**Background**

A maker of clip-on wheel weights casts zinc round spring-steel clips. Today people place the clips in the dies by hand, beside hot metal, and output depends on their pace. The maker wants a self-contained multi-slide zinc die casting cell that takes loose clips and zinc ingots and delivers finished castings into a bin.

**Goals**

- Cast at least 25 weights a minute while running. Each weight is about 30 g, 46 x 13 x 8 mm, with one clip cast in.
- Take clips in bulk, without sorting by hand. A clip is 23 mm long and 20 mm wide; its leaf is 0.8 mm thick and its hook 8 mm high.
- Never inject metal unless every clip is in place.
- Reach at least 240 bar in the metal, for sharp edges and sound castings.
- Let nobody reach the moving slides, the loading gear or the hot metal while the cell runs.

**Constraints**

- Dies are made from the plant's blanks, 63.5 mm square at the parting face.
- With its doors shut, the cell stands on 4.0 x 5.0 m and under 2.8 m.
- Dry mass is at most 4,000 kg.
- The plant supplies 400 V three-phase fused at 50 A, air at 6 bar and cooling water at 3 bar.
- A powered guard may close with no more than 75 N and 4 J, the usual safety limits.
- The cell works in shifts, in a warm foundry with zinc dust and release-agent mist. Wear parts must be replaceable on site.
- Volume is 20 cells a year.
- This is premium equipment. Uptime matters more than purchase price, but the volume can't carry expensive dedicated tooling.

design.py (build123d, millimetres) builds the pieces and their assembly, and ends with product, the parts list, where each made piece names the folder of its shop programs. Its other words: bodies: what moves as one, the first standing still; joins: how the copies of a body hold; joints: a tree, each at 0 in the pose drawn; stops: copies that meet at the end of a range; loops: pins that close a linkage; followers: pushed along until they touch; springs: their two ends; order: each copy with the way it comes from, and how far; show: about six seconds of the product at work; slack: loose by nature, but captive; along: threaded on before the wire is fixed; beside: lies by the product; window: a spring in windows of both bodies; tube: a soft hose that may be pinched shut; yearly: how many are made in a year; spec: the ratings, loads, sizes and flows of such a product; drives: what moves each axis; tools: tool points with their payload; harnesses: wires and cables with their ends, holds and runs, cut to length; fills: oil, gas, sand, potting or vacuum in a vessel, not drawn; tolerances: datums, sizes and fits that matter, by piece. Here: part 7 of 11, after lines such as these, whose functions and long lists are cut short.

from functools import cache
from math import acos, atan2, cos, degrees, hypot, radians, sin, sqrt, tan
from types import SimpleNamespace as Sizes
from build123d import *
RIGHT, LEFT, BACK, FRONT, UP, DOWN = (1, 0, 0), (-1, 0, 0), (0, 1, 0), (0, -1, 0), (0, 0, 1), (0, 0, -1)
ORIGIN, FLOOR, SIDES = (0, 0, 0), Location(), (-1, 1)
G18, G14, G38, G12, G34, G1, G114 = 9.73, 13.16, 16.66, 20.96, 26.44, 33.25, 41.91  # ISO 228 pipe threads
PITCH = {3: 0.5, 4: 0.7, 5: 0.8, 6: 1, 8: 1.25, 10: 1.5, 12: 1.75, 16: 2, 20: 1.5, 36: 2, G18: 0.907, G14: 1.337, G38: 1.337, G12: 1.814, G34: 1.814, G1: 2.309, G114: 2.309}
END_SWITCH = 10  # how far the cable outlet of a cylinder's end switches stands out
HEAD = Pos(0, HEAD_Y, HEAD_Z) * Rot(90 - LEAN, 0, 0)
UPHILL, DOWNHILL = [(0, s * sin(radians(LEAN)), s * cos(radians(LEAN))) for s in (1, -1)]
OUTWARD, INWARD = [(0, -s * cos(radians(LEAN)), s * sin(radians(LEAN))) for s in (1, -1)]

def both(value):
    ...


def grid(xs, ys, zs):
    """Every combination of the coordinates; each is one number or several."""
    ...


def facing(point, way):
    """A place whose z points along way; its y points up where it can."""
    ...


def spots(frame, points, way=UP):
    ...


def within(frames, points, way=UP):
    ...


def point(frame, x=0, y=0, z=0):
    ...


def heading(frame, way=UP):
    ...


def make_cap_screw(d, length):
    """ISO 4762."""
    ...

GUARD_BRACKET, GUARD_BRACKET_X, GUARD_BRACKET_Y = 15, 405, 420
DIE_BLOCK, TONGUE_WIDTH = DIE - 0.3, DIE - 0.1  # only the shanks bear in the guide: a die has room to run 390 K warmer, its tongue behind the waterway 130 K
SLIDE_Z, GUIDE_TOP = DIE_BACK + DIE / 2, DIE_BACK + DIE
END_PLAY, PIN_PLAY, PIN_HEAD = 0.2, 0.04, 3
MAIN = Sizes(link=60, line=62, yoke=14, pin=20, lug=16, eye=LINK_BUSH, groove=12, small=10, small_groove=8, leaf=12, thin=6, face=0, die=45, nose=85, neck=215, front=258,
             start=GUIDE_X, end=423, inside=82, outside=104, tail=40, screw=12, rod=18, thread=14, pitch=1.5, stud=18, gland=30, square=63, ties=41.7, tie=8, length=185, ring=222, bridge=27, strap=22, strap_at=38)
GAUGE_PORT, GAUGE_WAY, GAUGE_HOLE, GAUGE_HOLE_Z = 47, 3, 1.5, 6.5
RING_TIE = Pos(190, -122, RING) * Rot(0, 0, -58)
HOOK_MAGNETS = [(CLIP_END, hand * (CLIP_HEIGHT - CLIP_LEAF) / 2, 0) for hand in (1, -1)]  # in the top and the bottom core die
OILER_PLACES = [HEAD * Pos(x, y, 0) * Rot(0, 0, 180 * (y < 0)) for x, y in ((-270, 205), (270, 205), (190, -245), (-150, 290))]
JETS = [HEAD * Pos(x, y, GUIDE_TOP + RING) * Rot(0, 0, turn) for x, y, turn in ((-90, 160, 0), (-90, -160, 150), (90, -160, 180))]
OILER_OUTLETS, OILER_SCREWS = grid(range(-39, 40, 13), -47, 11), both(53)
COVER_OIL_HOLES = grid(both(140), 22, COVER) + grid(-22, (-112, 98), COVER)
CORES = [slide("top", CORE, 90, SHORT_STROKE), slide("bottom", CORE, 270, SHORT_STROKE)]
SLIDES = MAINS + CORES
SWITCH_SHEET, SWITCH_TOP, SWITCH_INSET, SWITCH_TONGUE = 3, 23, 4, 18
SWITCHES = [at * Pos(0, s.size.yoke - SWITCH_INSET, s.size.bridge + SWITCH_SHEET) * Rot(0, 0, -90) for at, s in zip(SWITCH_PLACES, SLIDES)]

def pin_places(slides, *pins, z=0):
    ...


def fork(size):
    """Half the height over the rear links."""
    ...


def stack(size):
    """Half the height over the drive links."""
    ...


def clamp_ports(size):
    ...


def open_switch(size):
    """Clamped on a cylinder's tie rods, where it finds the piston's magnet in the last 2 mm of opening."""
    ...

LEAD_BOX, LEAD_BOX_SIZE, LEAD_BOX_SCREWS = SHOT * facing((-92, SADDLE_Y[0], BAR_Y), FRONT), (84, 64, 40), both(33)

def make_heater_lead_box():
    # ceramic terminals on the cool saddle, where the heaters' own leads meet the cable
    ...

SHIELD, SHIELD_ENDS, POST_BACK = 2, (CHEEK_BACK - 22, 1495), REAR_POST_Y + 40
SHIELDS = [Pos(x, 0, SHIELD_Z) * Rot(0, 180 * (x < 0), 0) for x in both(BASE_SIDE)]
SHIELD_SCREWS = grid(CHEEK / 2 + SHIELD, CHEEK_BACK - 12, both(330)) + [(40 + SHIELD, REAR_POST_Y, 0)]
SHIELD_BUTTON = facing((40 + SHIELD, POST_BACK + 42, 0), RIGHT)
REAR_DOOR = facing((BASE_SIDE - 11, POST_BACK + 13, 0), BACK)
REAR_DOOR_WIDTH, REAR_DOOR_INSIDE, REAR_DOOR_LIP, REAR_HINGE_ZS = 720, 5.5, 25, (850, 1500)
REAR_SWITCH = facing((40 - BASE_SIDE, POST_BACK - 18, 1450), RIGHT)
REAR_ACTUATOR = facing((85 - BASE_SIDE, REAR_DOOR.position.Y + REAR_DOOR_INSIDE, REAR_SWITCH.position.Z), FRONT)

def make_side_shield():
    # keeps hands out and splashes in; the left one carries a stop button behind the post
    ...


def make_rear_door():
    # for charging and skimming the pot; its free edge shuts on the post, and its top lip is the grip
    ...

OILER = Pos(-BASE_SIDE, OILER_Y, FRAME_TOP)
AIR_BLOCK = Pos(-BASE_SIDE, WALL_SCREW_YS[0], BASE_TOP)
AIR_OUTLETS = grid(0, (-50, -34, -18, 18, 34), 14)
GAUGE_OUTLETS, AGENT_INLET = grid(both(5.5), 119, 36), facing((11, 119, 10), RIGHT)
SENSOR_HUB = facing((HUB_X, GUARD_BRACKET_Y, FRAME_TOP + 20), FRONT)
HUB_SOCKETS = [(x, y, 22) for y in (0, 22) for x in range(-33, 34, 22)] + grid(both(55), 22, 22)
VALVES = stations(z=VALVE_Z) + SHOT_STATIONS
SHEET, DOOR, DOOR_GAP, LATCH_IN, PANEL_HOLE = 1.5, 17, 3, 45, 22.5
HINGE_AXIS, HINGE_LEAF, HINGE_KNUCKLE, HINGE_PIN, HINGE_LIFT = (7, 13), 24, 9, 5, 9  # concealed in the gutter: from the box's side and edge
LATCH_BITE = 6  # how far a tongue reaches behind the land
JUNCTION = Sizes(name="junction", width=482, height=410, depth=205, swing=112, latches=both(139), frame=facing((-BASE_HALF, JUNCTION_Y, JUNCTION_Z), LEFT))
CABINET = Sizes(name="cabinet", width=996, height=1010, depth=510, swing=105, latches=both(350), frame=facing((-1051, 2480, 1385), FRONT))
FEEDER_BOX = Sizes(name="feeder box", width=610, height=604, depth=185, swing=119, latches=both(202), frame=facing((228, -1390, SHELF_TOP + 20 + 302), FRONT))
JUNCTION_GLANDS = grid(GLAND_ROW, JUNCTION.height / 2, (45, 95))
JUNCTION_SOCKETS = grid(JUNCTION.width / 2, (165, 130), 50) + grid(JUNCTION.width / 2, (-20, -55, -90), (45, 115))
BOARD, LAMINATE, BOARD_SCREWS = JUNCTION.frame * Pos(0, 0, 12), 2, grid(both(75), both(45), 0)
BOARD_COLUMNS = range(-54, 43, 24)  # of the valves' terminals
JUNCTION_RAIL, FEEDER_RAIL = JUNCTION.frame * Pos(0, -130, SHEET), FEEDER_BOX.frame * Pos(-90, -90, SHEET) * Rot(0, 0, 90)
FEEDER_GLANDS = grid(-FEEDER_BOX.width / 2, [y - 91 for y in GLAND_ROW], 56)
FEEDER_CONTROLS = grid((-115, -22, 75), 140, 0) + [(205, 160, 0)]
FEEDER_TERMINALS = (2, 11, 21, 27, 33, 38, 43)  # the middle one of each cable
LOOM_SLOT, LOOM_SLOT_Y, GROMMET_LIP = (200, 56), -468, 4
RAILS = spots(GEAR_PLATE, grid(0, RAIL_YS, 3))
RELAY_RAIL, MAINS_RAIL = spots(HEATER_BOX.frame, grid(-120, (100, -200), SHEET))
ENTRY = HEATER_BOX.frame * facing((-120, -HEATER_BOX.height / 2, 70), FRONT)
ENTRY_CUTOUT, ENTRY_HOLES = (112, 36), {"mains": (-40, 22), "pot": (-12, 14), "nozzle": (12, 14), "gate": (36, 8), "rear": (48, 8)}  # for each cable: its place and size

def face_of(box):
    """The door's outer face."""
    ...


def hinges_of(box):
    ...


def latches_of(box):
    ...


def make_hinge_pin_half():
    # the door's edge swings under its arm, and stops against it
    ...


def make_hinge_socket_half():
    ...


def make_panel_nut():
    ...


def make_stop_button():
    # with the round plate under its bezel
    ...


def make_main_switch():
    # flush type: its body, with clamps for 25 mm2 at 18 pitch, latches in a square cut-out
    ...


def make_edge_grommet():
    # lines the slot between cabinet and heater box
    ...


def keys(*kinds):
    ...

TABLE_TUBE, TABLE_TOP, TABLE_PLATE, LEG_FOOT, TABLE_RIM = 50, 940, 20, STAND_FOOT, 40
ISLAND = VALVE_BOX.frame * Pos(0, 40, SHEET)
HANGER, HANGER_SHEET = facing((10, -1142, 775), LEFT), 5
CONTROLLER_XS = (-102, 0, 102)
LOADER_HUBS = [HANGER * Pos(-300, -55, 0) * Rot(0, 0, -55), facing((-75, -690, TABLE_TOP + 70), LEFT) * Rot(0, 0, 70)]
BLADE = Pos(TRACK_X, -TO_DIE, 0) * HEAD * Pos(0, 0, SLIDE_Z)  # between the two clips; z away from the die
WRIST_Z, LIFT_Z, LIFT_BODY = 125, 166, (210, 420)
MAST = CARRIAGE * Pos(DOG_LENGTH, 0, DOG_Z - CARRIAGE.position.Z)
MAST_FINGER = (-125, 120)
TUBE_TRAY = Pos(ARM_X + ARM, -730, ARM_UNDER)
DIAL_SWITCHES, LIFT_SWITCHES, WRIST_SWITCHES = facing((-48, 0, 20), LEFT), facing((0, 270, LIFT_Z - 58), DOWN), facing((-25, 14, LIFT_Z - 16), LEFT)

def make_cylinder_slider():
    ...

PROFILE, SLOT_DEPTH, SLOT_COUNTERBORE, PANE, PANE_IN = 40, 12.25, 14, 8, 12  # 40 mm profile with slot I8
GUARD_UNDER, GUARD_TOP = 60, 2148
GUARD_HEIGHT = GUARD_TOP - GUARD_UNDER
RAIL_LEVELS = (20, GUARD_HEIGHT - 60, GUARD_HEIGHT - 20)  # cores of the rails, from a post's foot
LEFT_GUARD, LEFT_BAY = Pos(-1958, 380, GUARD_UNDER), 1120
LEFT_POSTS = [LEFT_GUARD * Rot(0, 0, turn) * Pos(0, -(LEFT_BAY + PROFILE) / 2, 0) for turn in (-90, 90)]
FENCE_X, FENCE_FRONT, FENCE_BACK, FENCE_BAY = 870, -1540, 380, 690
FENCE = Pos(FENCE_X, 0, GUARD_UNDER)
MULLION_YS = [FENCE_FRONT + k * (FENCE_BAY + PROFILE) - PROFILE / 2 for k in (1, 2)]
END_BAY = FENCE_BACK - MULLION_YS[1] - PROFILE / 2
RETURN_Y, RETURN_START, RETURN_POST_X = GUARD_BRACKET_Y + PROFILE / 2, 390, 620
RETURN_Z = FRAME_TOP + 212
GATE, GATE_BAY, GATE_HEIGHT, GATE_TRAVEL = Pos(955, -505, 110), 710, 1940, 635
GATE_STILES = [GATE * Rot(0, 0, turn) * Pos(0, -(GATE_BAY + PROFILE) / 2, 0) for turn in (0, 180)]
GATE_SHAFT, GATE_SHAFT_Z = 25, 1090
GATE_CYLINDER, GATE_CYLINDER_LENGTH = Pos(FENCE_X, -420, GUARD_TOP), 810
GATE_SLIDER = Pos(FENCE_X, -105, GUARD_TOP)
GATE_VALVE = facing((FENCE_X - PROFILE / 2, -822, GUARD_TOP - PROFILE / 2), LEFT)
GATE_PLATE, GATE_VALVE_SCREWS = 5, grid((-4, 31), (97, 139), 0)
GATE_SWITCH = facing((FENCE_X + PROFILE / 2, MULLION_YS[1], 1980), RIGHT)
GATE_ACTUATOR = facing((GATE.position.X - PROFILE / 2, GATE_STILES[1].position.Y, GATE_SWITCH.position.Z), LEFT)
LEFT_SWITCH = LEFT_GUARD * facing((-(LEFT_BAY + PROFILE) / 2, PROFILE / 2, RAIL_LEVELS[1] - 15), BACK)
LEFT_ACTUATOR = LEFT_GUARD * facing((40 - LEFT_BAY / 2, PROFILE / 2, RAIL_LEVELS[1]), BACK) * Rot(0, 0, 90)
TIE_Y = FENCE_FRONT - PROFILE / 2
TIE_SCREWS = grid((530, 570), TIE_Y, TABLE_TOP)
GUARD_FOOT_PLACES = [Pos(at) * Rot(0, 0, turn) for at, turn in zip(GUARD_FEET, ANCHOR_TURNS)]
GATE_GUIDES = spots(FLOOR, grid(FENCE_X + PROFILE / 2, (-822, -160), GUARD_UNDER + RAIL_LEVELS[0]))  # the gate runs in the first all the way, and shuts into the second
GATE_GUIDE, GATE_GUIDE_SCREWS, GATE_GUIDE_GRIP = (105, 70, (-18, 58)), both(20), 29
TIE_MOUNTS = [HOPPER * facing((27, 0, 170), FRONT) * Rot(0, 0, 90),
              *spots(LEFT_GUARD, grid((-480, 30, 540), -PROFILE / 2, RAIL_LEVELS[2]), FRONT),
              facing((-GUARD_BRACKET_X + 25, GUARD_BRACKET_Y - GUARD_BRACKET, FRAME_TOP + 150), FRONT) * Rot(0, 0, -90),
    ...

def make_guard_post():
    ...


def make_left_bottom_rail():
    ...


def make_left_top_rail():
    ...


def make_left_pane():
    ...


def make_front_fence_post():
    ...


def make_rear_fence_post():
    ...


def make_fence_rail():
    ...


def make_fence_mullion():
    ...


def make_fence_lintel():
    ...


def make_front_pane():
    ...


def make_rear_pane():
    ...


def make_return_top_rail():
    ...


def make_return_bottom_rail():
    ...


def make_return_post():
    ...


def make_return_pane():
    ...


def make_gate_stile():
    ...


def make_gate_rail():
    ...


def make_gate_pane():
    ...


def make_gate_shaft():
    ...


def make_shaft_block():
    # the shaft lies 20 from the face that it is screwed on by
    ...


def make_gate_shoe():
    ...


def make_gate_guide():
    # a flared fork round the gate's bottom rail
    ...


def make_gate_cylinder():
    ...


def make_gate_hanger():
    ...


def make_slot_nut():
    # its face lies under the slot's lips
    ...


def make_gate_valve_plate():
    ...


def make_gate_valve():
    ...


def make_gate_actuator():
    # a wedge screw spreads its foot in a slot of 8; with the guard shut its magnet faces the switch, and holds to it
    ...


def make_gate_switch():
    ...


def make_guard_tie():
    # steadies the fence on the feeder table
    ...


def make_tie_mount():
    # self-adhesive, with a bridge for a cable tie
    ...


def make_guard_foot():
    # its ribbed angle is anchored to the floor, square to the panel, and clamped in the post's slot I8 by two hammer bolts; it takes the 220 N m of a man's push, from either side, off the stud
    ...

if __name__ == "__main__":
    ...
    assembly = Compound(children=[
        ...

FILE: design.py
        face_of(FEEDER_BOX) * Pos(FEEDER_CONTROLS[3]) * make_main_switch(),  # Main switch
        *[at * make_panel_nut() for at in spots(face_of(FEEDER_BOX) * Pos(0, 0, -SHEET), FEEDER_CONTROLS[:3], DOWN)],  # Panel nut
        # Left guard
        LEFT_GUARD * facing((-LEFT_BAY / 2, 0, RAIL_LEVELS[0]), RIGHT) * make_left_bottom_rail(),  # Left bottom rail
        LEFT_GUARD * facing((0, 0, PROFILE), FRONT) * make_left_pane(),  # Left pane
        LEFT_GUARD * facing((-LEFT_BAY / 2, 0, RAIL_LEVELS[1]), RIGHT) * Rot(0, 0, 90) * make_left_top_rail(),  # Left top rail
        *[at * make_guard_post() for at in LEFT_POSTS],  # Guard post
        *[at * make_cap_screw(8, 50) for at in within(LEFT_POSTS, grid(0, SLOT_DEPTH - PROFILE / 2, RAIL_LEVELS), FRONT)],  # Screw M8x50
        *[at * make_guard_foot() for at in GUARD_FOOT_PLACES[:2]],  # Guard foot
        *[LEFT_SWITCH * Pos(0, y, 0) * Rot(0, 0, 90) * make_slot_nut() for y in both(30)],  # Slot nut
        *[at * make_cap_screw(6, 25) for at in spots(LEFT_SWITCH, grid(0, both(30), 14))],  # Screw M6x25
        LEFT_SWITCH * make_gate_switch(),  # Gate switch
        LEFT_ACTUATOR * make_gate_actuator(),  # Gate actuator
        # Right guard
        FENCE * facing((0, FENCE_FRONT, RAIL_LEVELS[0]), BACK) * make_fence_rail(),  # Fence rail
        *[at * make_fence_mullion() for at in spots(FENCE, grid(0, MULLION_YS, PROFILE))],  # Fence mullion
        FENCE * facing((0, FENCE_FRONT + FENCE_BAY / 2, PROFILE), RIGHT) * make_front_pane(),  # Front pane
        *[at * make_fence_lintel() for at in spots(FENCE, grid(0, (FENCE_FRONT, MULLION_YS[0] + PROFILE / 2), RAIL_LEVELS[1]), BACK)],  # Fence lintel
        FENCE * facing((0, MULLION_YS[1] + PROFILE / 2 - SLOT_DEPTH, RAIL_LEVELS[1]), BACK) * make_cap_screw(8, 50),  # Screw M8x50
        FENCE * facing((0, FENCE_BACK - END_BAY / 2, PROFILE), RIGHT) * make_rear_pane(),  # Rear pane
        *[GATE_SWITCH * Pos(0, y, 0) * Rot(0, 0, 90) * make_slot_nut() for y in both(30)],  # Slot nut
        FENCE * facing((0, FENCE_FRONT, RAIL_LEVELS[2]), BACK) * Rot(0, 0, 180) * make_fence_rail(),  # Fence rail
        *[GATE_CYLINDER * Pos(0, y, 0) * Rot(0, 0, 90) * make_slot_nut() for y in both(GATE_CYLINDER_LENGTH / 2 - 15)],  # Slot nut
        *[at * make_slot_nut() for at in spots(GATE_VALVE, grid(both(35), 0, 0))],  # Slot nut
        *[at * make_cap_screw(8, 40) for at in spots(FENCE, grid(0, MULLION_YS, SLOT_DEPTH), DOWN) + spots(FENCE, grid(0, MULLION_YS, GUARD_HEIGHT - SLOT_DEPTH))],  # Screw M8x40
        FENCE * Pos(0, TIE_Y, 0) * make_front_fence_post(),  # Front fence post
        FENCE * Pos(0, FENCE_BACK + PROFILE / 2, 0) * Rot(0, 0, 90) * make_rear_fence_post(),  # Rear fence post
        facing((FENCE_X + PROFILE, FENCE_FRONT, GATE_SHAFT_Z), BACK) * make_gate_shaft(),  # Gate shaft
        *[at * make_cap_screw(8, 50) for at in spots(FENCE * Pos(0, FENCE_FRONT - PROFILE + SLOT_DEPTH, 0), grid(0, 0, RAIL_LEVELS) + [(PROFILE, 0, GATE_SHAFT_Z - GUARD_UNDER)], FRONT)],  # Screw M8x50
        *[at * make_cap_screw(8, 50) for at in spots(FENCE, grid(0, FENCE_BACK + PROFILE - SLOT_DEPTH, RAIL_LEVELS[::2]), BACK)],  # Screw M8x50
        facing((RETURN_POST_X + PROFILE / 2, RETURN_Y, GUARD_UNDER + 60), RIGHT) * make_return_bottom_rail(),  # Return bottom rail
        facing(((RETURN_POST_X + FENCE_X) / 2, RETURN_Y, GUARD_UNDER + 80), FRONT) * make_return_pane(),  # Return pane
        Pos(RETURN_POST_X, RETURN_Y, GUARD_UNDER) * make_return_post(),  # Return post
        facing((RETURN_START, RETURN_Y, RETURN_Z), RIGHT) * make_return_top_rail(),  # Return top rail
        *[at * make_cap_screw(8, 50) for at in spots(FLOOR, grid(FENCE_X + PROFILE / 2 - SLOT_DEPTH, RETURN_Y, (GUARD_UNDER + 60, RETURN_Z)), RIGHT)],  # Screw M8x50
        facing((RETURN_POST_X - PROFILE / 2 + SLOT_DEPTH, RETURN_Y, GUARD_UNDER + 60), LEFT) * make_cap_screw(8, 50),  # Screw M8x50
        *[at * make_slot_nut() for at in spots(FLOOR, grid([GUARD_BRACKET_X + x for x in (130, 50)], GUARD_BRACKET_Y, RETURN_Z), FRONT)],  # Slot nut
        *[at * make_guard_foot() for at in GUARD_FOOT_PLACES[2:]],  # Guard foot
        GATE_SWITCH * make_gate_switch(),  # Gate switch
        GATE_ACTUATOR * make_gate_actuator(),  # Gate actuator
        *[at * make_cap_screw(6, 25) for at in spots(GATE_SWITCH, grid(0, both(30), 14))],  # Screw M6x25
        Pos(FENCE_X + PROFILE, GATE_STILES[0].position.Y, GATE_SHAFT_Z) * make_gate_shoe(),  # Gate shoe
        Pos(FENCE_X + PROFILE, MULLION_YS[0], GATE_SHAFT_Z) * make_shaft_block(),  # Shaft block
        facing((FENCE_X - PROFILE / 2 + SLOT_DEPTH, MULLION_YS[0], GATE_SHAFT_Z - 30), LEFT) * make_cap_screw(8, 50),  # Screw M8x50
        GATE * facing((0, -GATE_BAY / 2, 20), BACK) * make_gate_rail(),  # Gate rail
        GATE * facing((0, 0, PROFILE), RIGHT) * make_gate_pane(),  # Gate pane
        GATE * facing((0, -GATE_BAY / 2, GATE_HEIGHT - 45), BACK) * make_gate_rail(),  # Gate rail
        *[at * make_gate_stile() for at in GATE_STILES],  # Gate stile
        *[at * make_cap_screw(8, 50) for at in within(GATE_STILES, grid(0, SLOT_DEPTH - PROFILE / 2, (20, GATE_HEIGHT - 45)), FRONT)],  # Screw M8x50
        GATE_STILES[0] * facing((PROFILE / 2 - SLOT_DEPTH, 0, GATE_SHAFT_Z - 30 - GATE.position.Z), RIGHT) * make_cap_screw(8, 50),  # Screw M8x50
        GATE_CYLINDER * make_gate_cylinder(),  # Gate cylinder
        GATE_SLIDER * make_cylinder_slider(),  # Gate slider
        *[at * make_cap_screw(6, 40) for at in spots(GATE_CYLINDER, grid(0, both(GATE_CYLINDER_LENGTH / 2 - 15), 30))],  # Screw M6x40
        GATE_SLIDER * make_gate_hanger(),  # Gate hanger
        *[at * make_cap_screw(5, 12) for at in spots(GATE_SLIDER, grid(0, both(15), 56))],  # Screw M5x12
        GATE_STILES[1] * Pos(0, 0, GATE_HEIGHT + 4) * make_cap_screw(8, 25),  # Screw M8x25
        GATE_VALVE * make_gate_valve_plate(),  # Gate valve plate
        *[at * make_cap_screw(6, 16) for at in spots(GATE_VALVE, grid(both(35), 0, GATE_PLATE))],  # Screw M6x16
        GATE_VALVE * make_gate_valve(),  # Gate valve
        *[at * make_cap_screw(4, 10) for at in spots(GATE_VALVE * Pos(0, 0, GATE_PLATE), GATE_VALVE_SCREWS)],  # Screw M4x10
        *[at * make_cap_screw(6, 25) for at in spots(FLOOR, grid([GUARD_BRACKET_X + x for x in (50, 130)], GUARD_BRACKET_Y - GUARD_BRACKET, RETURN_Z), FRONT)],  # Screw M6x25
        Pos(FENCE_X - PROFILE / 2, TIE_Y, TABLE_TOP) * make_guard_tie(),  # Guard tie
        *[at * make_cap_screw(8, 40) for at in spots(Pos(0, 0, 25), TIE_SCREWS)],  # Screw M8x40
        facing((FENCE_X + PROFILE / 2 - SLOT_DEPTH, TIE_Y, TABLE_TOP + 12.5), RIGHT) * make_cap_screw(8, 50),  # Screw M8x50
        *[at * make_gate_guide() for at in GATE_GUIDES],  # Gate guide
        *[at * make_slot_nut() for at in within(GATE_GUIDES, grid(0, GATE_GUIDE_SCREWS, 0), RIGHT)],  # Slot nut
        *[at * make_cap_screw(6, 40) for at in within(GATE_GUIDES, grid(GATE_GUIDE_GRIP, GATE_GUIDE_SCREWS, 0), RIGHT)],  # Screw M6x40
        # Guards of the hot end
        *[at * make_side_shield() for at in SHIELDS],  # Side shield
        *[at * make_cap_screw(8, 16) for at in within(SHIELDS, SHIELD_SCREWS, RIGHT)],  # Screw M8x16
        SHIELDS[0] * SHIELD_BUTTON * make_stop_button(),  # Stop button
        SHIELDS[0] * SHIELD_BUTTON * facing((0, 0, -SHIELD), DOWN) * make_panel_nut(),  # Panel nut
        *[REAR_DOOR * Pos(0, z, 0) * make_hinge_pin_half() for z in REAR_HINGE_ZS],  # Hinge pin half
        REAR_DOOR * make_rear_door(),  # Rear door

        *[REAR_DOOR * Pos(0, z, 0) * make_hinge_socket_half() for z in REAR_HINGE_ZS],  # Hinge socket half
        REAR_ACTUATOR * make_gate_actuator(),  # Gate actuator
        REAR_SWITCH * make_gate_switch(),  # Gate switch
        *[at * make_cap_screw(6, 25) for at in spots(REAR_SWITCH, grid(0, both(30), 14))],  # Screw M6x25
        # What holds the wiring
        LEAD_BOX * make_heater_lead_box(),  # Heater lead box
        *[at * make_cap_screw(5, 30) for at in spots(LEAD_BOX, grid(LEAD_BOX_SCREWS, 0, 22))],  # Screw M5x30
        CABINET.frame * Pos(0, LOOM_SLOT_Y, 0) * make_edge_grommet(),  # Edge grommet
        *[at * make_tie_mount() for at in TIE_MOUNTS],  # Tie mount
    ])


# ---------------------------------------------------------------- The product

S235, S355, DC01, C45, CRMO = "mild steel S235", "structural steel S355", "steel DC01", "steel C45", "alloy steel 42CrMo4"
H13, O1, CASE_STEEL, STAINLESS = "tool steel H13", "tool steel O1", "case-hardening steel 16MnCr5", "stainless steel 304"
ALUMINIUM, EXTRUDED, GALVANISED = "aluminium 6061-T6", "aluminium 6063-T6", "galvanised steel DX51D"
SLATE, BLUE, BLACK, CHARCOAL = "#41699b paint", "#0569c8 paint", "#222226 paint", "#3d3b3d paint"
WHITE, GREY, BEIGE = "#dadad6 paint", "#b9b7b3 paint", "#a5a091 paint"
BRIGHT, BLACKENED, ZINC, NICKEL, ANODISED = "steel", "blackened steel", "zinc steel", "nickel", "anodised aluminium"
LINE_BAR, METAL_BAR = 73, 275.8
YELLOW, RED, GREEN, AMBER = "#e3c21c plastic", "#d8281e plastic", "#119c7c plastic", "#f0a030 plastic"


def made(folder, material, finish, **more):
    return {"folder": folder, "material": material, "finish": finish, **more}


def standard(name):
    return {"bought": name}


def bought(name, finish, grams, *threads, **more):
    return {"bought": name, "finish": finish, "grams": grams, **({"threads": sum(threads, [])} if threads else {}), **more}


def tapped(d, points, way, depth, pitch=None, male=False):
    starts = points if isinstance(points, list) else [points]
    return [{"male": male, "d": d, "pitch": pitch or PITCH[d], "from": p, "to": tuple(Vector(p) + Vector(way) * depth)} for p in starts]


def stud(d, length, points=ORIGIN, way=DOWN, pitch=None):
    return tapped(d, points, way, length, pitch, male=True)


def positioned(points, d, zone):
    """Holes whose axes lie within a zone of that diameter."""
    return {"general": "ISO 2768-mK", "features": [{"at": p, "d": d, "position": zone} for p in points]}


def copies(name, first, last):
    return [f"{name}-{k}" for k in range(first, last + 1)]


def joined(how, copy, *others):
    return [[copy, other, how] for other in others]


def put(way, *names, travel=150, **more):
    """A step of the order; way is where it comes from, or a list of moves."""
    return {"put": list(names), **({"path": way} if isinstance(way, list) else {"from": way, "travel": travel}), **more}


def group(name, *steps):
    return {"group": name, "steps": list(steps)}


def joint(kind, name, on, at, axis, limits=None, **more):
    """A joint that moves the body of the same name."""
    return {"name": name, "type": kind, "on": on, "moves": name, "at": at, "axis": axis, **({"range": limits} if limits else {}), **more}


def drive(name, fixed, moving, rated, speed, **more):
    return {"joint": name, "by": [fixed, moving], "rated": rated, "peak": rated, "speed": speed, "brake": False, **more}


def clamp_cylinder_unit(size, name, grams):
    ties = grid(both(size.ties / 2), both(size.ties / 2), 0)
    return bought(name, BLACK, grams, tapped(size.tie, ties, UP, 3 * size.tie), tapped(G14, clamp_ports(size), FRONT, 9))


def pin_point(s, pin, side):
    return point(s.frame, pin[0], side * pin[1])


def toggle_joints(s):
    """The rod pushes two drive links, which straighten the two toggles and close the shank."""
    closing = heading(s.frame, LEFT)
    joints = [joint("slide", f"{s.name} rod", "frame", point(s.cylinder), closing, [0, s.travel]),
              joint("slide", f"{s.name} shank", "frame", point(s.shank, 100), closing, [0, s.stroke])]
    for side, letter in zip(SIDES, "ab"):
        joints += [joint("hinge", f"{s.name} rear link {letter}", "frame", pin_point(s, s.rear, side), OUTWARD),
                   joint("hinge", f"{s.name} front link {letter}", f"{s.name} rear link {letter}", pin_point(s, s.knee, side), OUTWARD),
                   joint("hinge", f"{s.name} drive link {letter}", f"{s.name} rod", pin_point(s, s.yoke, side), OUTWARD)]
    return joints


def toggle_loops(s):
    loops = []
    for side, letter in zip(SIDES, "ab"):
        loops += [{"between": [f"{s.name} drive link {letter}", f"{s.name} rear link {letter}"], "at": pin_point(s, s.knee, side), "axis": OUTWARD},
                  {"between": [f"{s.name} front link {letter}", f"{s.name} shank"], "at": pin_point(s, s.front, side), "axis": OUTWARD}]
    return loops


def flow(of, bar, inlet, outlet, bore, inside=16, **more):
    """A passage between two mouths, whose z points out of the metal."""
    return {"of": of, "bar": bar, "in": point(inlet, 0, 0, -inside), "out": point(outlet, 0, 0, -inside), "bore": bore, **more}


def panel_device(name, finish, grams=40):
    return bought(name, finish, grams, stud(22, 12, pitch=1))


def hanging(box):
    """A door is lifted off its pins, slid until the latch tongues are free, and taken away."""
    return [(0, 0, HINGE_LIFT + 0.5), heading(box.frame, (-LATCH_BITE - 1, 0, 0)), heading(box.frame, (0, 0, 150))]


def door_joints(box):
    latches = {f"{box.name} latch {k}": at for k, at in enumerate(latches_of(box), 1)}
    # A shut latch is kept by the pressure of the door's seal, an open cabinet door by the friction of its stay
    door = joint("hinge", f"{box.name} door", "frame", point(hinges_of(box)[0]), DOWN, [0, box.swing], after=dict.fromkeys(latches, 90), holds_by="hand")
    return [door, *[joint("hinge", name, f"{box.name} door", point(at), heading(at), [0, 90], holds_by="hand") for name, at in latches.items()]]


# ---------------------------------------------------------------- Hoses, tubes and cables


def end(copy, by, place, **more):
    """The z of its place points the way the line leaves, the x along the pins."""
    return {"on": copy, "by": by, "at": point(place), "out": heading(place), "row": heading(place, RIGHT), **more}


def tail(copy, fitting, length):
    return end(copy, "fitting", fitting * Pos(0, 0, length))


def elbow(copy, fitting, height=32, reach=48):
    return end(copy, "fitting", fitting * facing((reach, 0, height), RIGHT))


def island(x):
    return tail("Valve island-1", ISLAND * facing((x, 0, 0), DOWN), 0)


def plant(x):
    """Behind the cell, where a water hose goes on to the plant's mains."""
    return {"by": "open", "at": (x, 2900, 12), "out": (-0.3, -1, 0)}


def terminals(copy, rail, first, side=BACK):
    return end(copy, "ferrule", rail * facing((6.2 * first - 146, 30 * side[1], 22), side), row=heading(rail, RIGHT), pitch=6.2)


def gland(number, place, piece="Cable gland"):
    return {"by": f"{piece}-{number}", "at": point(place, 0, 0, 12), "along": heading(place)}


def tied(number, d=8):
    return {"tie": f"Tie mount-{number}", "at": point(TIE_MOUNTS[number - 1], 0, 0, 6.2 + d / 2), "along": heading(TIE_MOUNTS[number - 1], RIGHT)}


def strapped(copy, place, d=8):
    """A cable tie through a pair of holes in a tube's wall."""
    return {"tie": copy, "at": point(place, 0, 0, 0.2 + d / 2), "along": heading(place, RIGHT)}


def harness(name, line, first, last, *way, slack=1.02, dressed=False, **more):
    """One line between two ends, over points and through holds; each stretch is cut to the length of its way."""
    run, holds, points, length, here = ["a"], {}, [], 0, first["at"]
    for stop in (*way, last):
        there = stop["at"] if isinstance(stop, dict) else stop
        length, here = length + (Vector(there) - Vector(here)).length, there
        if not isinstance(stop, dict):
            points.append(stop)
            continue
        label = "b" if stop is last else f"hold {len(holds) + 1}"
        if stop is not last:
            holds[label] = stop
        run += [round(slack * length), *points, label]
        points, length = [], 0
    return {"name": name, "ends": {"a": first, "b": last}, "holds": holds, "runs": [{"via": run, "dressed": True} if dressed else run], "cables": [{"from": "a", "to": "b", **line}], **more}


def path(frame, *points):
    return [point(frame, *p) for p in points]


def breakout(frame, at, along):
    return {"at": point(frame, *at), "along": heading(frame, along)}


def stripped(frame, at, along):
    """Where a cable's jacket ends."""
    return {"by": "strip", **breakout(frame, at, along)}


def loom(name, ends, holds, runs, nets=(), cables=(), **more):
    """A branched harness. A run lists ends, holds and points, and may close with its words; a net is (name, wire, amps, the ends that it passes in turn)."""
    laid = []
    pins = {label: {net: k for k, net in enumerate(place.get("nets", ()), 1)} for label, place in ends.items()}
    ends = {label: {word: value for word, value in place.items() if word != "nets"} for label, place in ends.items()}
    for run in runs:
        way, words = (run[:-1], dict(run[-1])) if isinstance(run[-1], dict) else (run, {})
        via, points, slack = [way[0]], [], words.pop("slack", 1.02)
        for stop in way[1:]:
            if isinstance(stop, str):
                line = [Vector(p) for p in ((ends | holds)[via[-1]]["at"], *points, (ends | holds)[stop]["at"])]
                via, points = [*via, round(slack * sum((b - a).length for a, b in zip(line, line[1:]))), *points, stop], []
            else:
                points.append(stop)
        laid.append({"via": via, **words})

    def pin(net, label):
        taken = pins.setdefault(label, {})
        return label if "." in label else f"{label}.{taken.setdefault(net, len(taken) + 1)}"

    wires = [[net, pin(net.split(">")[0], a), pin(net.split(">")[-1], b), wire, amps] for net, wire, amps, *chain in nets for a, b in zip(chain, chain[1:])]
    jackets = [{**line, "from": a, "to": b} for a, b, line in cables]
    for line in jackets:
        if "cores" in line:
            line["cores"] = [[net, *[pin(net, line[side]).split(".")[1] for side in ("from", "to")], *core] for net, _, _, *core in line["cores"]]
    return {"name": name, "ends": ends, "holds": holds, "runs": laid, "wires": wires, "cables": jackets, **more}


def each(names, *rest):
    """Several nets of one wire size that go the same way."""
    return [(net, *rest) for net in names]


def entry(cable):
    return {"by": "Cable entry-1", "at": point(ENTRY, ENTRY_HOLES[cable][0], 0, 2), "along": DOWN}


def cores(kind, d, amps, *nets):
    colours = ("brown", "blue", "black", "white", "grey", "pink", "red", "violet", "orange", "yellow")
    return {"kind": kind, "d": d, "cores": [[net, str(k), str(k), "green-yellow" if net == "PE" else colours[(k - 1) % len(colours)], 0 if net == "PE" else amps] for k, net in enumerate(nets, 1)]}


def loaded(line, amps):
    """A cable whose cores carry different currents."""
    return {**line, "cores": [[*core[:-1], amps.get(core[0], core[-1])] for core in line["cores"]]}


def jacket(kind, d, nets):
    """A cable with a core for each net that goes on from its stripped end."""
    onward = [(net, amps) for net, _, amps, first, *_ in nets if first == "jacket"]
    line = cores(kind, d, 0, *dict(onward))
    return {**line, "cores": [[*core[:-1], sum(amps for net, amps in onward if net == core[0])] for core in line["cores"]]}


def twin_tube(colour, width):
    return {"kind": f"{colour} twin PU hose", "d": width}


def on_board(number):
    return {"board": "Interface board-1", "ref": f"J{number}"}


def valve_loom():
    """The coils' cables are tied into a trunk down the valve stack, which parts again over the junction box."""
    ends, holds, runs, cables = {}, {}, [], []
    for k, (valve, inlet) in enumerate(zip(VALVES, JUNCTION_ENTRIES), 1):
        plug, side, column, pair = valve * facing((104, 0, 100), RIGHT), 1 if k <= 5 else -1, BOARD_COLUMNS[(k - 1) % 5], f"pair {(k + 1) // 2}"
        (x, y, z), over = point(plug), point(inlet, 0, 0, 72)
        inside = [(column, 110, 15)] if side > 0 else [(column, 20, 85), (column, -75, 100), (column, -110, 70)]
        ends |= {f"plug {k}": end(f"Directional valve-{k}", "lead", plug), f"J{k}": {**on_board(k), "at": point(BOARD, column, side * 48, 6)}}
        holds |= {f"tap {k}": breakout(FLOOR, (x + 135, y - 30, z - 55), DOWN), f"gland {k}": gland(k, inlet), pair: breakout(FLOOR, (-495, over[1] + 70, over[2] + 10), FRONT)}
        runs += [[f"tap {k}", (x + 110, y - 45, z), (x + 35, y - 55, z + 5), f"plug {k}", {"slack": 1.03}], [pair, over, f"gland {k}", {"slack": 0.85}], [f"gland {k}", *path(BOARD, *inside), f"J{k}"]]
        cables.append((f"plug {k}", f"J{k}", cores("black 3x0.75 cable", 8, 1.5, f"Y{k}A", "+24V", f"Y{k}B")))
    holds["fork"] = breakout(FLOOR, (-850, 366, 900), DOWN)
    runs += [[*[f"tap {k}" for k in range(8, 0, -1)], "fork", (-830, 372, 790), (-700, 410, 730), (-585, 455, 725), (-518, 500, 730), *[f"pair {k}" for k in range(1, 6)], TIED],
             ["tap 10", "tap 9", (-865, 856, 1100), (-930, 680, 950), (-900, 430, 950), "fork", TIED]]
    return loom("Valves", ends, holds, runs, cables=cables)


def head_socket(k):
    return end("Sensor hub-1", "M12 4", SENSOR_HUB * Pos(HUB_SOCKETS[k]) * Pos(0, 0, 18))


def hub_socket(hub, x, y=14):
    return end(f"Feeder hub-{hub}", "M12 4", LOADER_HUBS[hub - 1] * Pos(x, y, 36))


def end_switch(copy, place):
    return end(copy, "lead", place * Pos(0, 0, END_SWITCH))


def switch_cable(k, socket, *way):
    return harness(f"{SLIDES[k].name.title()} slide switch", {"kind": "grey sensor cable M12", "d": 5, "amps": 0.1}, end(f"Slide switch-{k + 1}", "lead", SWITCHES[k] * facing((0, 26, SWITCH_TOP + 14), BACK)),
                   head_socket(socket), *[point(HEAD, *at) for at in way])


def open_cable(k, socket, *way):
    s = SLIDES[k]
    cylinder = f"{'Main' if s.size is MAIN else 'Core'} cylinder-{k % 2 + 1}"
    return harness(f"{s.name.title()} slide open switch", SENSOR_CABLE, end_switch(cylinder, s.cylinder * open_switch(s.size)), head_socket(socket), *path(HEAD, *way))


def feeder_inlet(k):
    """A gland of the feeder box, the point where its cable turns inside, and its terminals."""
    strip = terminals("Terminal strip-4", FEEDER_RAIL, FEEDER_TERMINALS[k])
    return gland(23 + k, FEEDER_BOX.frame * facing(FEEDER_GLANDS[k], LEFT)), tuple(Vector(strip["at"]) + Vector(-80, -10, 0)), strip


def feeder_units_loom():
    """The cables of the hubs and controllers lie tied over the valve box, and go down beside the feeder box's glands."""
    units = {2: end("Feeder hub-1", "lead", LOADER_HUBS[0] * facing((62, 0, 15), RIGHT)), 3: end("Feeder hub-2", "lead", LOADER_HUBS[1] * facing((-62, 0, 15), LEFT)),
             **{3 + k: end(f"Feeder controller-{k}", "lead", HANGER * facing((x - 20, -52, 60), FRONT)) for k, x in enumerate(CONTROLLER_XS, 1)}}
    ends, holds, runs, cables = {}, {"hubs": breakout(FLOOR, (-70, -990, 660), FRONT)}, [], []
    for k, unit in units.items():
        inlet, turn, strip = feeder_inlet(k)
        (x, y, z), (unit_x, unit_y, _) = inlet["at"], unit["at"]
        ends |= {f"unit {k}": unit, f"strip {k}": strip}
        holds |= {f"gland {k}": inlet, f"drop {k}": breakout(FLOOR, (-135, -1375, min(z + 60, 630)), DOWN)}
        runs += [[f"drop {k}", (x - 70, y + 45, z - 10), (x - 60, y + 5, z), f"gland {k}"], [f"gland {k}", turn, f"strip {k}"]]
        if k > 3:
            holds[f"tap {k}"] = breakout(FLOOR, (-70, unit_y - 60, 660), FRONT)
            runs.append([f"tap {k}", (unit_x - 5, unit_y - 15, 675), f"unit {k}"])
        cables.append((f"unit {k}", f"strip {k}", cores("black 3x0.75 cable", 8, 2.2 if k == 4 else 1.1, "1L", "1N", "PE") if k > 3 else cores("black 6x0.5 cable", 8, 0.2, *BUS, *["FEED", "RESET"] * (k == 2))))
    runs += [["hubs", "tap 4", "tap 5", "tap 6", (-95, -1330, 678), (-128, -1368, 672), *[f"drop {k}" for k in range(6, 1, -1)], TIED],
             ["hubs", (-35, -920, 640), "unit 2"], ["hubs", (-70, -850, 660), (-75, -690, 720), (-88, -645, 860), "unit 3"]]
    return loom("Feeder units", ends, holds, runs, cables=cables)


def oiled_pins(s, pin, name, first):
    """The oil holes in the heads of a slide's two pins."""
    top = (stack if pin == "knee" else fork)(s.size) + PIN_HEAD
    return [tail(f"{name}-{k}", at, top) for k, at in enumerate(pin_places([s], pin), first)]


def oil_lines(number, targets, lean=0, **more):
    """Each leaves its metering valve, rises clear of the crosshead, and comes down on its oil hole. The lowest lean down, under the catch tray."""
    oiler, lines = OILER_PLACES[number - 1], []
    targets = sorted(targets, key=lambda target: point(oiler.inverse(), *target["at"]))
    for k, (outlet, target) in enumerate(zip(spots(oiler, OILER_OUTLETS, FRONT), targets)):
        rise = point(outlet, 0, 30, 34)
        (x0, y0, _), (x1, y1, _) = point(HEAD.inverse(), *rise), point(HEAD.inverse(), *target["at"])
        crown = 175 + hypot(x1 - x0, y1 - y0) / 5
        lines.append(harness(f"Oil line {number}{'abcdefg'[k]}", OIL_TUBE, tail(f"Oil distributor-{number}", outlet, 0), target,
                             rise, *[point(HEAD, x, y - lean * (z - 135), z) for x, y, z in ((x0, y0, 135), ((x0 + x1) / 2, (y0 + y1) / 2, crown), (x1, y1, 168))], **more))
    return lines


DRESSED, TIED = {"dressed": True, "slack": 1}, {"cover": "ties", "slack": 1}
SHOT_HOSE, SLEEVED_HOSE = [{"kind": f"red hydraulic hose {size} in a fire sleeve", "d": d} for size, d in (("DN25", 43), ("DN10", 24))]
MAIN_HOSE, HOSE = [{"kind": f"black hydraulic hose {size}", "d": d} for size, d in (("DN16", 26), ("DN10", 19))]
WATER_HOSE, DIE_HOSE = {"kind": "red water hose DN13", "d": 21}, {"kind": "black water hose DN6", "d": 11}
AIR_TUBE, GATE_TUBE = [{"kind": f"{colour} PU hose 8x6", "d": 8} for colour in ("blue", "black")]
AIR_PORTS = [tail("Air distributor-1", at, 10) for at in spots(AIR_BLOCK, AIR_OUTLETS)]
JET_PORTS = [tail(f"Spray jet-{k}", at, 14) for k, at in enumerate(within(JETS, (0, 12, 12), BACK), 1)]
JUNCTION_ENTRIES, JUNCTION_PORTS = spots(JUNCTION.frame, JUNCTION_GLANDS, BACK), spots(JUNCTION.frame * Pos(14, 0, 0), JUNCTION_SOCKETS, RIGHT)
OIL_TUBE = {"kind": "white nylon hose 4x2.5", "d": 4}
SWITCH_LEAD = {"kind": "yellow flex sensor cable M12", "d": 4, "amps": 0.1}
OILED_SHANKS = [tail("Crosshead cover-1", at, GUIDE_TOP) for at in spots(HEAD, COVER_OIL_HOLES)]
OIL_FEED = {
    "name": "Oil feed",
    "after": "Tie mount-15",
    "ends": {"pump": tail("Lubricator-1", OILER * facing((0, -100, 58), FRONT), 0),
             **{f"oiler {k}": tail(f"Oil distributor-{k}", at, 16) for k, at in enumerate(within(OILER_PLACES, (0, 11, 11), BACK), 1)}},
    "holds": {"top": tied(15, 10), "fork": {"at": point(HEAD, -270, 400, 40), "along": DOWNHILL}},
    "runs": [["pump", 530, (-360, 800, 1760), (-300, 620, 1750), "top", 190, point(HEAD, -280, 500, 40), "fork"],
             ["fork", 180, "oiler 1"],
             ["fork", 700, point(HEAD, -190, 370, 80), point(HEAD, -60, 400, 20), point(HEAD, 60, 400, 20), point(HEAD, 240, 340, 20), "oiler 2"],
             ["fork", 1425, point(HEAD, -350, 280, 40), point(HEAD, -430, 150, 10), point(HEAD, -445, 0, 10), point(HEAD, -430, -150, 10), point(HEAD, -250, -340, 15), point(HEAD, 0, -370, 15), point(HEAD, 160, -350, 15), "oiler 3"],
             ["fork", 215, point(HEAD, -240, 360, 45), point(HEAD, -180, 385, 25), "oiler 4"]],
    "cables": [{"from": "pump", "to": f"oiler {k}", **OIL_TUBE} for k in range(1, 5)],
}
GAUGE_AIR = loom(
    "Clip gauges", {**{f"switch {k}": tail("Air distributor-1", at, 0) for k, at in enumerate(spots(AIR_BLOCK, GAUGE_OUTLETS), 1)},
                    **{f"die {k}": tail(f"{s.name.title()} core die-1", s.shank * Pos(GAUGE_PORT, y, 0), DIE_BLOCK / 2) for k, (s, (_, y, _)) in enumerate(zip(CORES, HOOK_MAGNETS), 1)}},
    {"block": breakout(HEAD, (-365, -470, 25), (1, 2, 0)), "ring": strapped("Reinforcing ring-1", HEAD * Pos(0, 0, GUIDE_TOP) * RING_TIE, 5)},
    [["switch 1", "block"], ["switch 2", "block"], ["block", *path(HEAD, (-280, -430, 12), (200, -420, 12), (300, -300, 50), (265, -190, 115)), "ring", TIED],
     ["ring", *path(HEAD, (110, 10, 135), (70, 55, 145), (15, 58, 148)), "die 1"], ["ring", *path(HEAD, (155, -75, 130), (80, -52, 145), (15, -58, 148)), "die 2"]],
    cables=[(f"switch {k}", f"die {k}", {"kind": "white PTFE hose 3x2", "d": 3}) for k in (1, 2)], after="Air distributor-1")
LOADER_AIR = {
    "name": "Loader air",
    "ends": {"island": island(40), "lift": tail("Lift cylinder-1", BLADE * facing((0, 300, LIFT_Z - 58), DOWN), 0), "wrist": tail("Wrist actuator-1", BLADE * facing((-25, 0, LIFT_Z), LEFT), 0),
             "lift input": hub_socket(1, -33), "lift switches": end_switch("Lift cylinder-1", BLADE * LIFT_SWITCHES),
             "wrist input": hub_socket(1, -33, -14), "wrist switches": end_switch("Wrist actuator-1", BLADE * WRIST_SWITCHES)},
    "holds": {"table": breakout(FLOOR, (130, -630, 830), (0, 1, 1)),
              "tray": {"tie": "Conduit tray-1", "at": point(TUBE_TRAY, 60, 375, 17), "along": FRONT},
              "finger": {"tie": "Conduit mast-1", "at": point(MAST, 20, *MAST_FINGER), "along": FRONT},
              "mast": {"tie": "Conduit mast-1", "at": point(MAST, 20, 0, 200), "along": UP},
              "fork": {"at": point(BLADE, -50, 400, 90), "along": DOWNHILL}},
    "runs": [["island", 760, (120, -1100, 540), "table"],
             {"via": ["table", 830, (130, -420, 1200), (153, -270, 1400), "tray"], "cover": "spiral"},
             ["lift input", 340, (-110, -770, 790), (20, -735, 790), "table"], ["wrist input", 330, (-90, -775, 745), (20, -725, 765), "table"],
             {"via": ["tray", 870, point(TUBE_TRAY, 60, 180, 17), point(TUBE_TRAY, 60, 90, 110), point(TUBE_TRAY, 60, 180, 202), "finger"], "cover": "conduit 16"},
             {"via": ["finger", 170, "mast", 630, point(MAST, -10, 10, 350), point(MAST, -110, 40, 400), point(MAST, -200, 70, 310), "fork"], "cover": "conduit 16"},
             ["fork", 135, "lift"], ["fork", 470, point(BLADE, -100, 150, 170), "wrist"],
             ["fork", 175, "lift switches"], ["fork", 455, point(BLADE, -100, 160, 150), "wrist switches"]],
    "cables": [{"from": "island", "to": to, **twin_tube("blue", 6.5)} for to in ("lift", "wrist")]
              + [{"from": f"{axis} input", "to": f"{axis} switches", **SWITCH_LEAD} for axis in ("lift", "wrist")],
}


# ---------------------------------------------------------------- Wiring inside the boxes and behind the machine

PHASES, BUS = ("L1", "L2", "L3"), ("24V LOGIC", "0V", "BUS A", "BUS B")
JET_BUS = ("+24V", *BUS[1:])  # on the valves' supply, so that an open guard stops the jets
MAINS_AMPS = 45.5  # pump, pot and both transformers at once, in L2
DOOR_EARTH = "2.5 mm2 flex green-yellow"
BUNDLED = {**DRESSED, "cover": "ties"}
MAINS_WIRE, POT_WIRE, POWER_WIRE, HEAT_WIRE, LIVE_WIRE, DC_WIRE, SIGNAL_WIRE = "16 mm2 flex black", "10 mm2 flex black", "6 mm2 flex black", "2.5 mm2 flex black", "1.5 mm2 red", "2.5 mm2 blue", "0.5 mm2 blue"
BUTTONS = [(f"{name}-{k}", at) for kind, name in (("selector", "Selector switch"), ("key", "Key switch"), *[(kind, f"{kind.title()} button") for kind in ("black", "blue", "amber", "green", "red")])
           for k, at in enumerate(keys(kind), 1)]
KEY_NETS = [f"KEY{k}" for k in range(1, len(BUTTONS) + 1)]
STRIPS = {1: JUNCTION_RAIL, 2: RAILS[2] * Pos(-170, 0, 0), 3: RAILS[2] * Pos(170, 0, 0), 4: FEEDER_RAIL, 5: MAINS_RAIL}
FIELD = {"console": (2, 29), "pump": (3, 2), "valves": (3, 16), "bus": (3, 26), "feeder": (3, 36), "mains": (5, 5), "feeds": (2, 8), "earths": (3, 9), "pot": (5, 17), "nozzle": (5, 28), "gate": (5, 36.5), "rear": (5, 44)}  # strip, terminal
SAFETY_CHAINS, LINK_MARKS = {"S": ("console", "feeder", "rear"), "G": ("gate", "bus", "rear")}, "1AB2"  # the stop buttons; the switches of gate, left guard and rear door


def safety(chain, cable):
    """Both channels, in and out, at a link of a safety chain."""
    link = SAFETY_CHAINS[chain].index(cable)
    return [f"{chain}{channel}{mark}" for channel in (1, 2) for mark in LINK_MARKS[link : link + 2]]


CONSOLE_TERMINALS = [*BUS[:2], *safety("S", "console"), *KEY_NETS, "PE"]
HOT_END_SENSORS = [zone + pole for zone in ("NOZZLE", "NECK", "OVERHEAT") for pole in "+-"]  # type K, in extension wire and terminals of the same metals throughout
NOZZLE_TERMINALS = ["H4", "H5", "X2", "PE", *HOT_END_SENSORS]
POT_TERMINALS = ["H1", "H2", "H3", "PE"]
FEEDER_SUPPLY = ["L", "N", "+24V AIR", *BUS, *safety("S", "feeder"), "PE"]


def field(cable, side=FRONT):
    """A field cable's terminals; the box's own wires are on their back."""
    strip, first = FIELD[cable]
    return {**terminals(f"Terminal strip-{strip}", STRIPS[strip], first, side), "pitch": 10 if cable in ("mains", "feeds", "pot") else 6.2}


def earth_tab(copy, place):
    return end(copy, "weld", place)


def device(label, copy, place, height, pitch=9, x=0):
    """The upper and the lower terminals of a device on a rail."""
    return {f"{label} {word}": end(copy, "ferrule", place * facing((x, side[1] * height / 2, 25), side), row=heading(place, RIGHT), pitch=pitch) for word, side in (("in", BACK), ("out", FRONT))}


def comb(name, frame, ends, labels, pitch=1):
    """A trunk along a frame's x, with a breakout for each end. Gives the breakouts from left to right, and the branches."""
    xs = {label: pitch * round(point(frame.inverse(), *ends[label]["at"])[0] / pitch) for label in labels}
    return {f"{name} {x}": breakout(frame, (x, 0, 22), RIGHT) for x in sorted(set(xs.values()))}, [[f"{name} {x}", point(frame, x, 30 if point(frame.inverse(), *ends[label]["at"])[1] > 0 else -30, 22), label, DRESSED] for label, x in xs.items()]
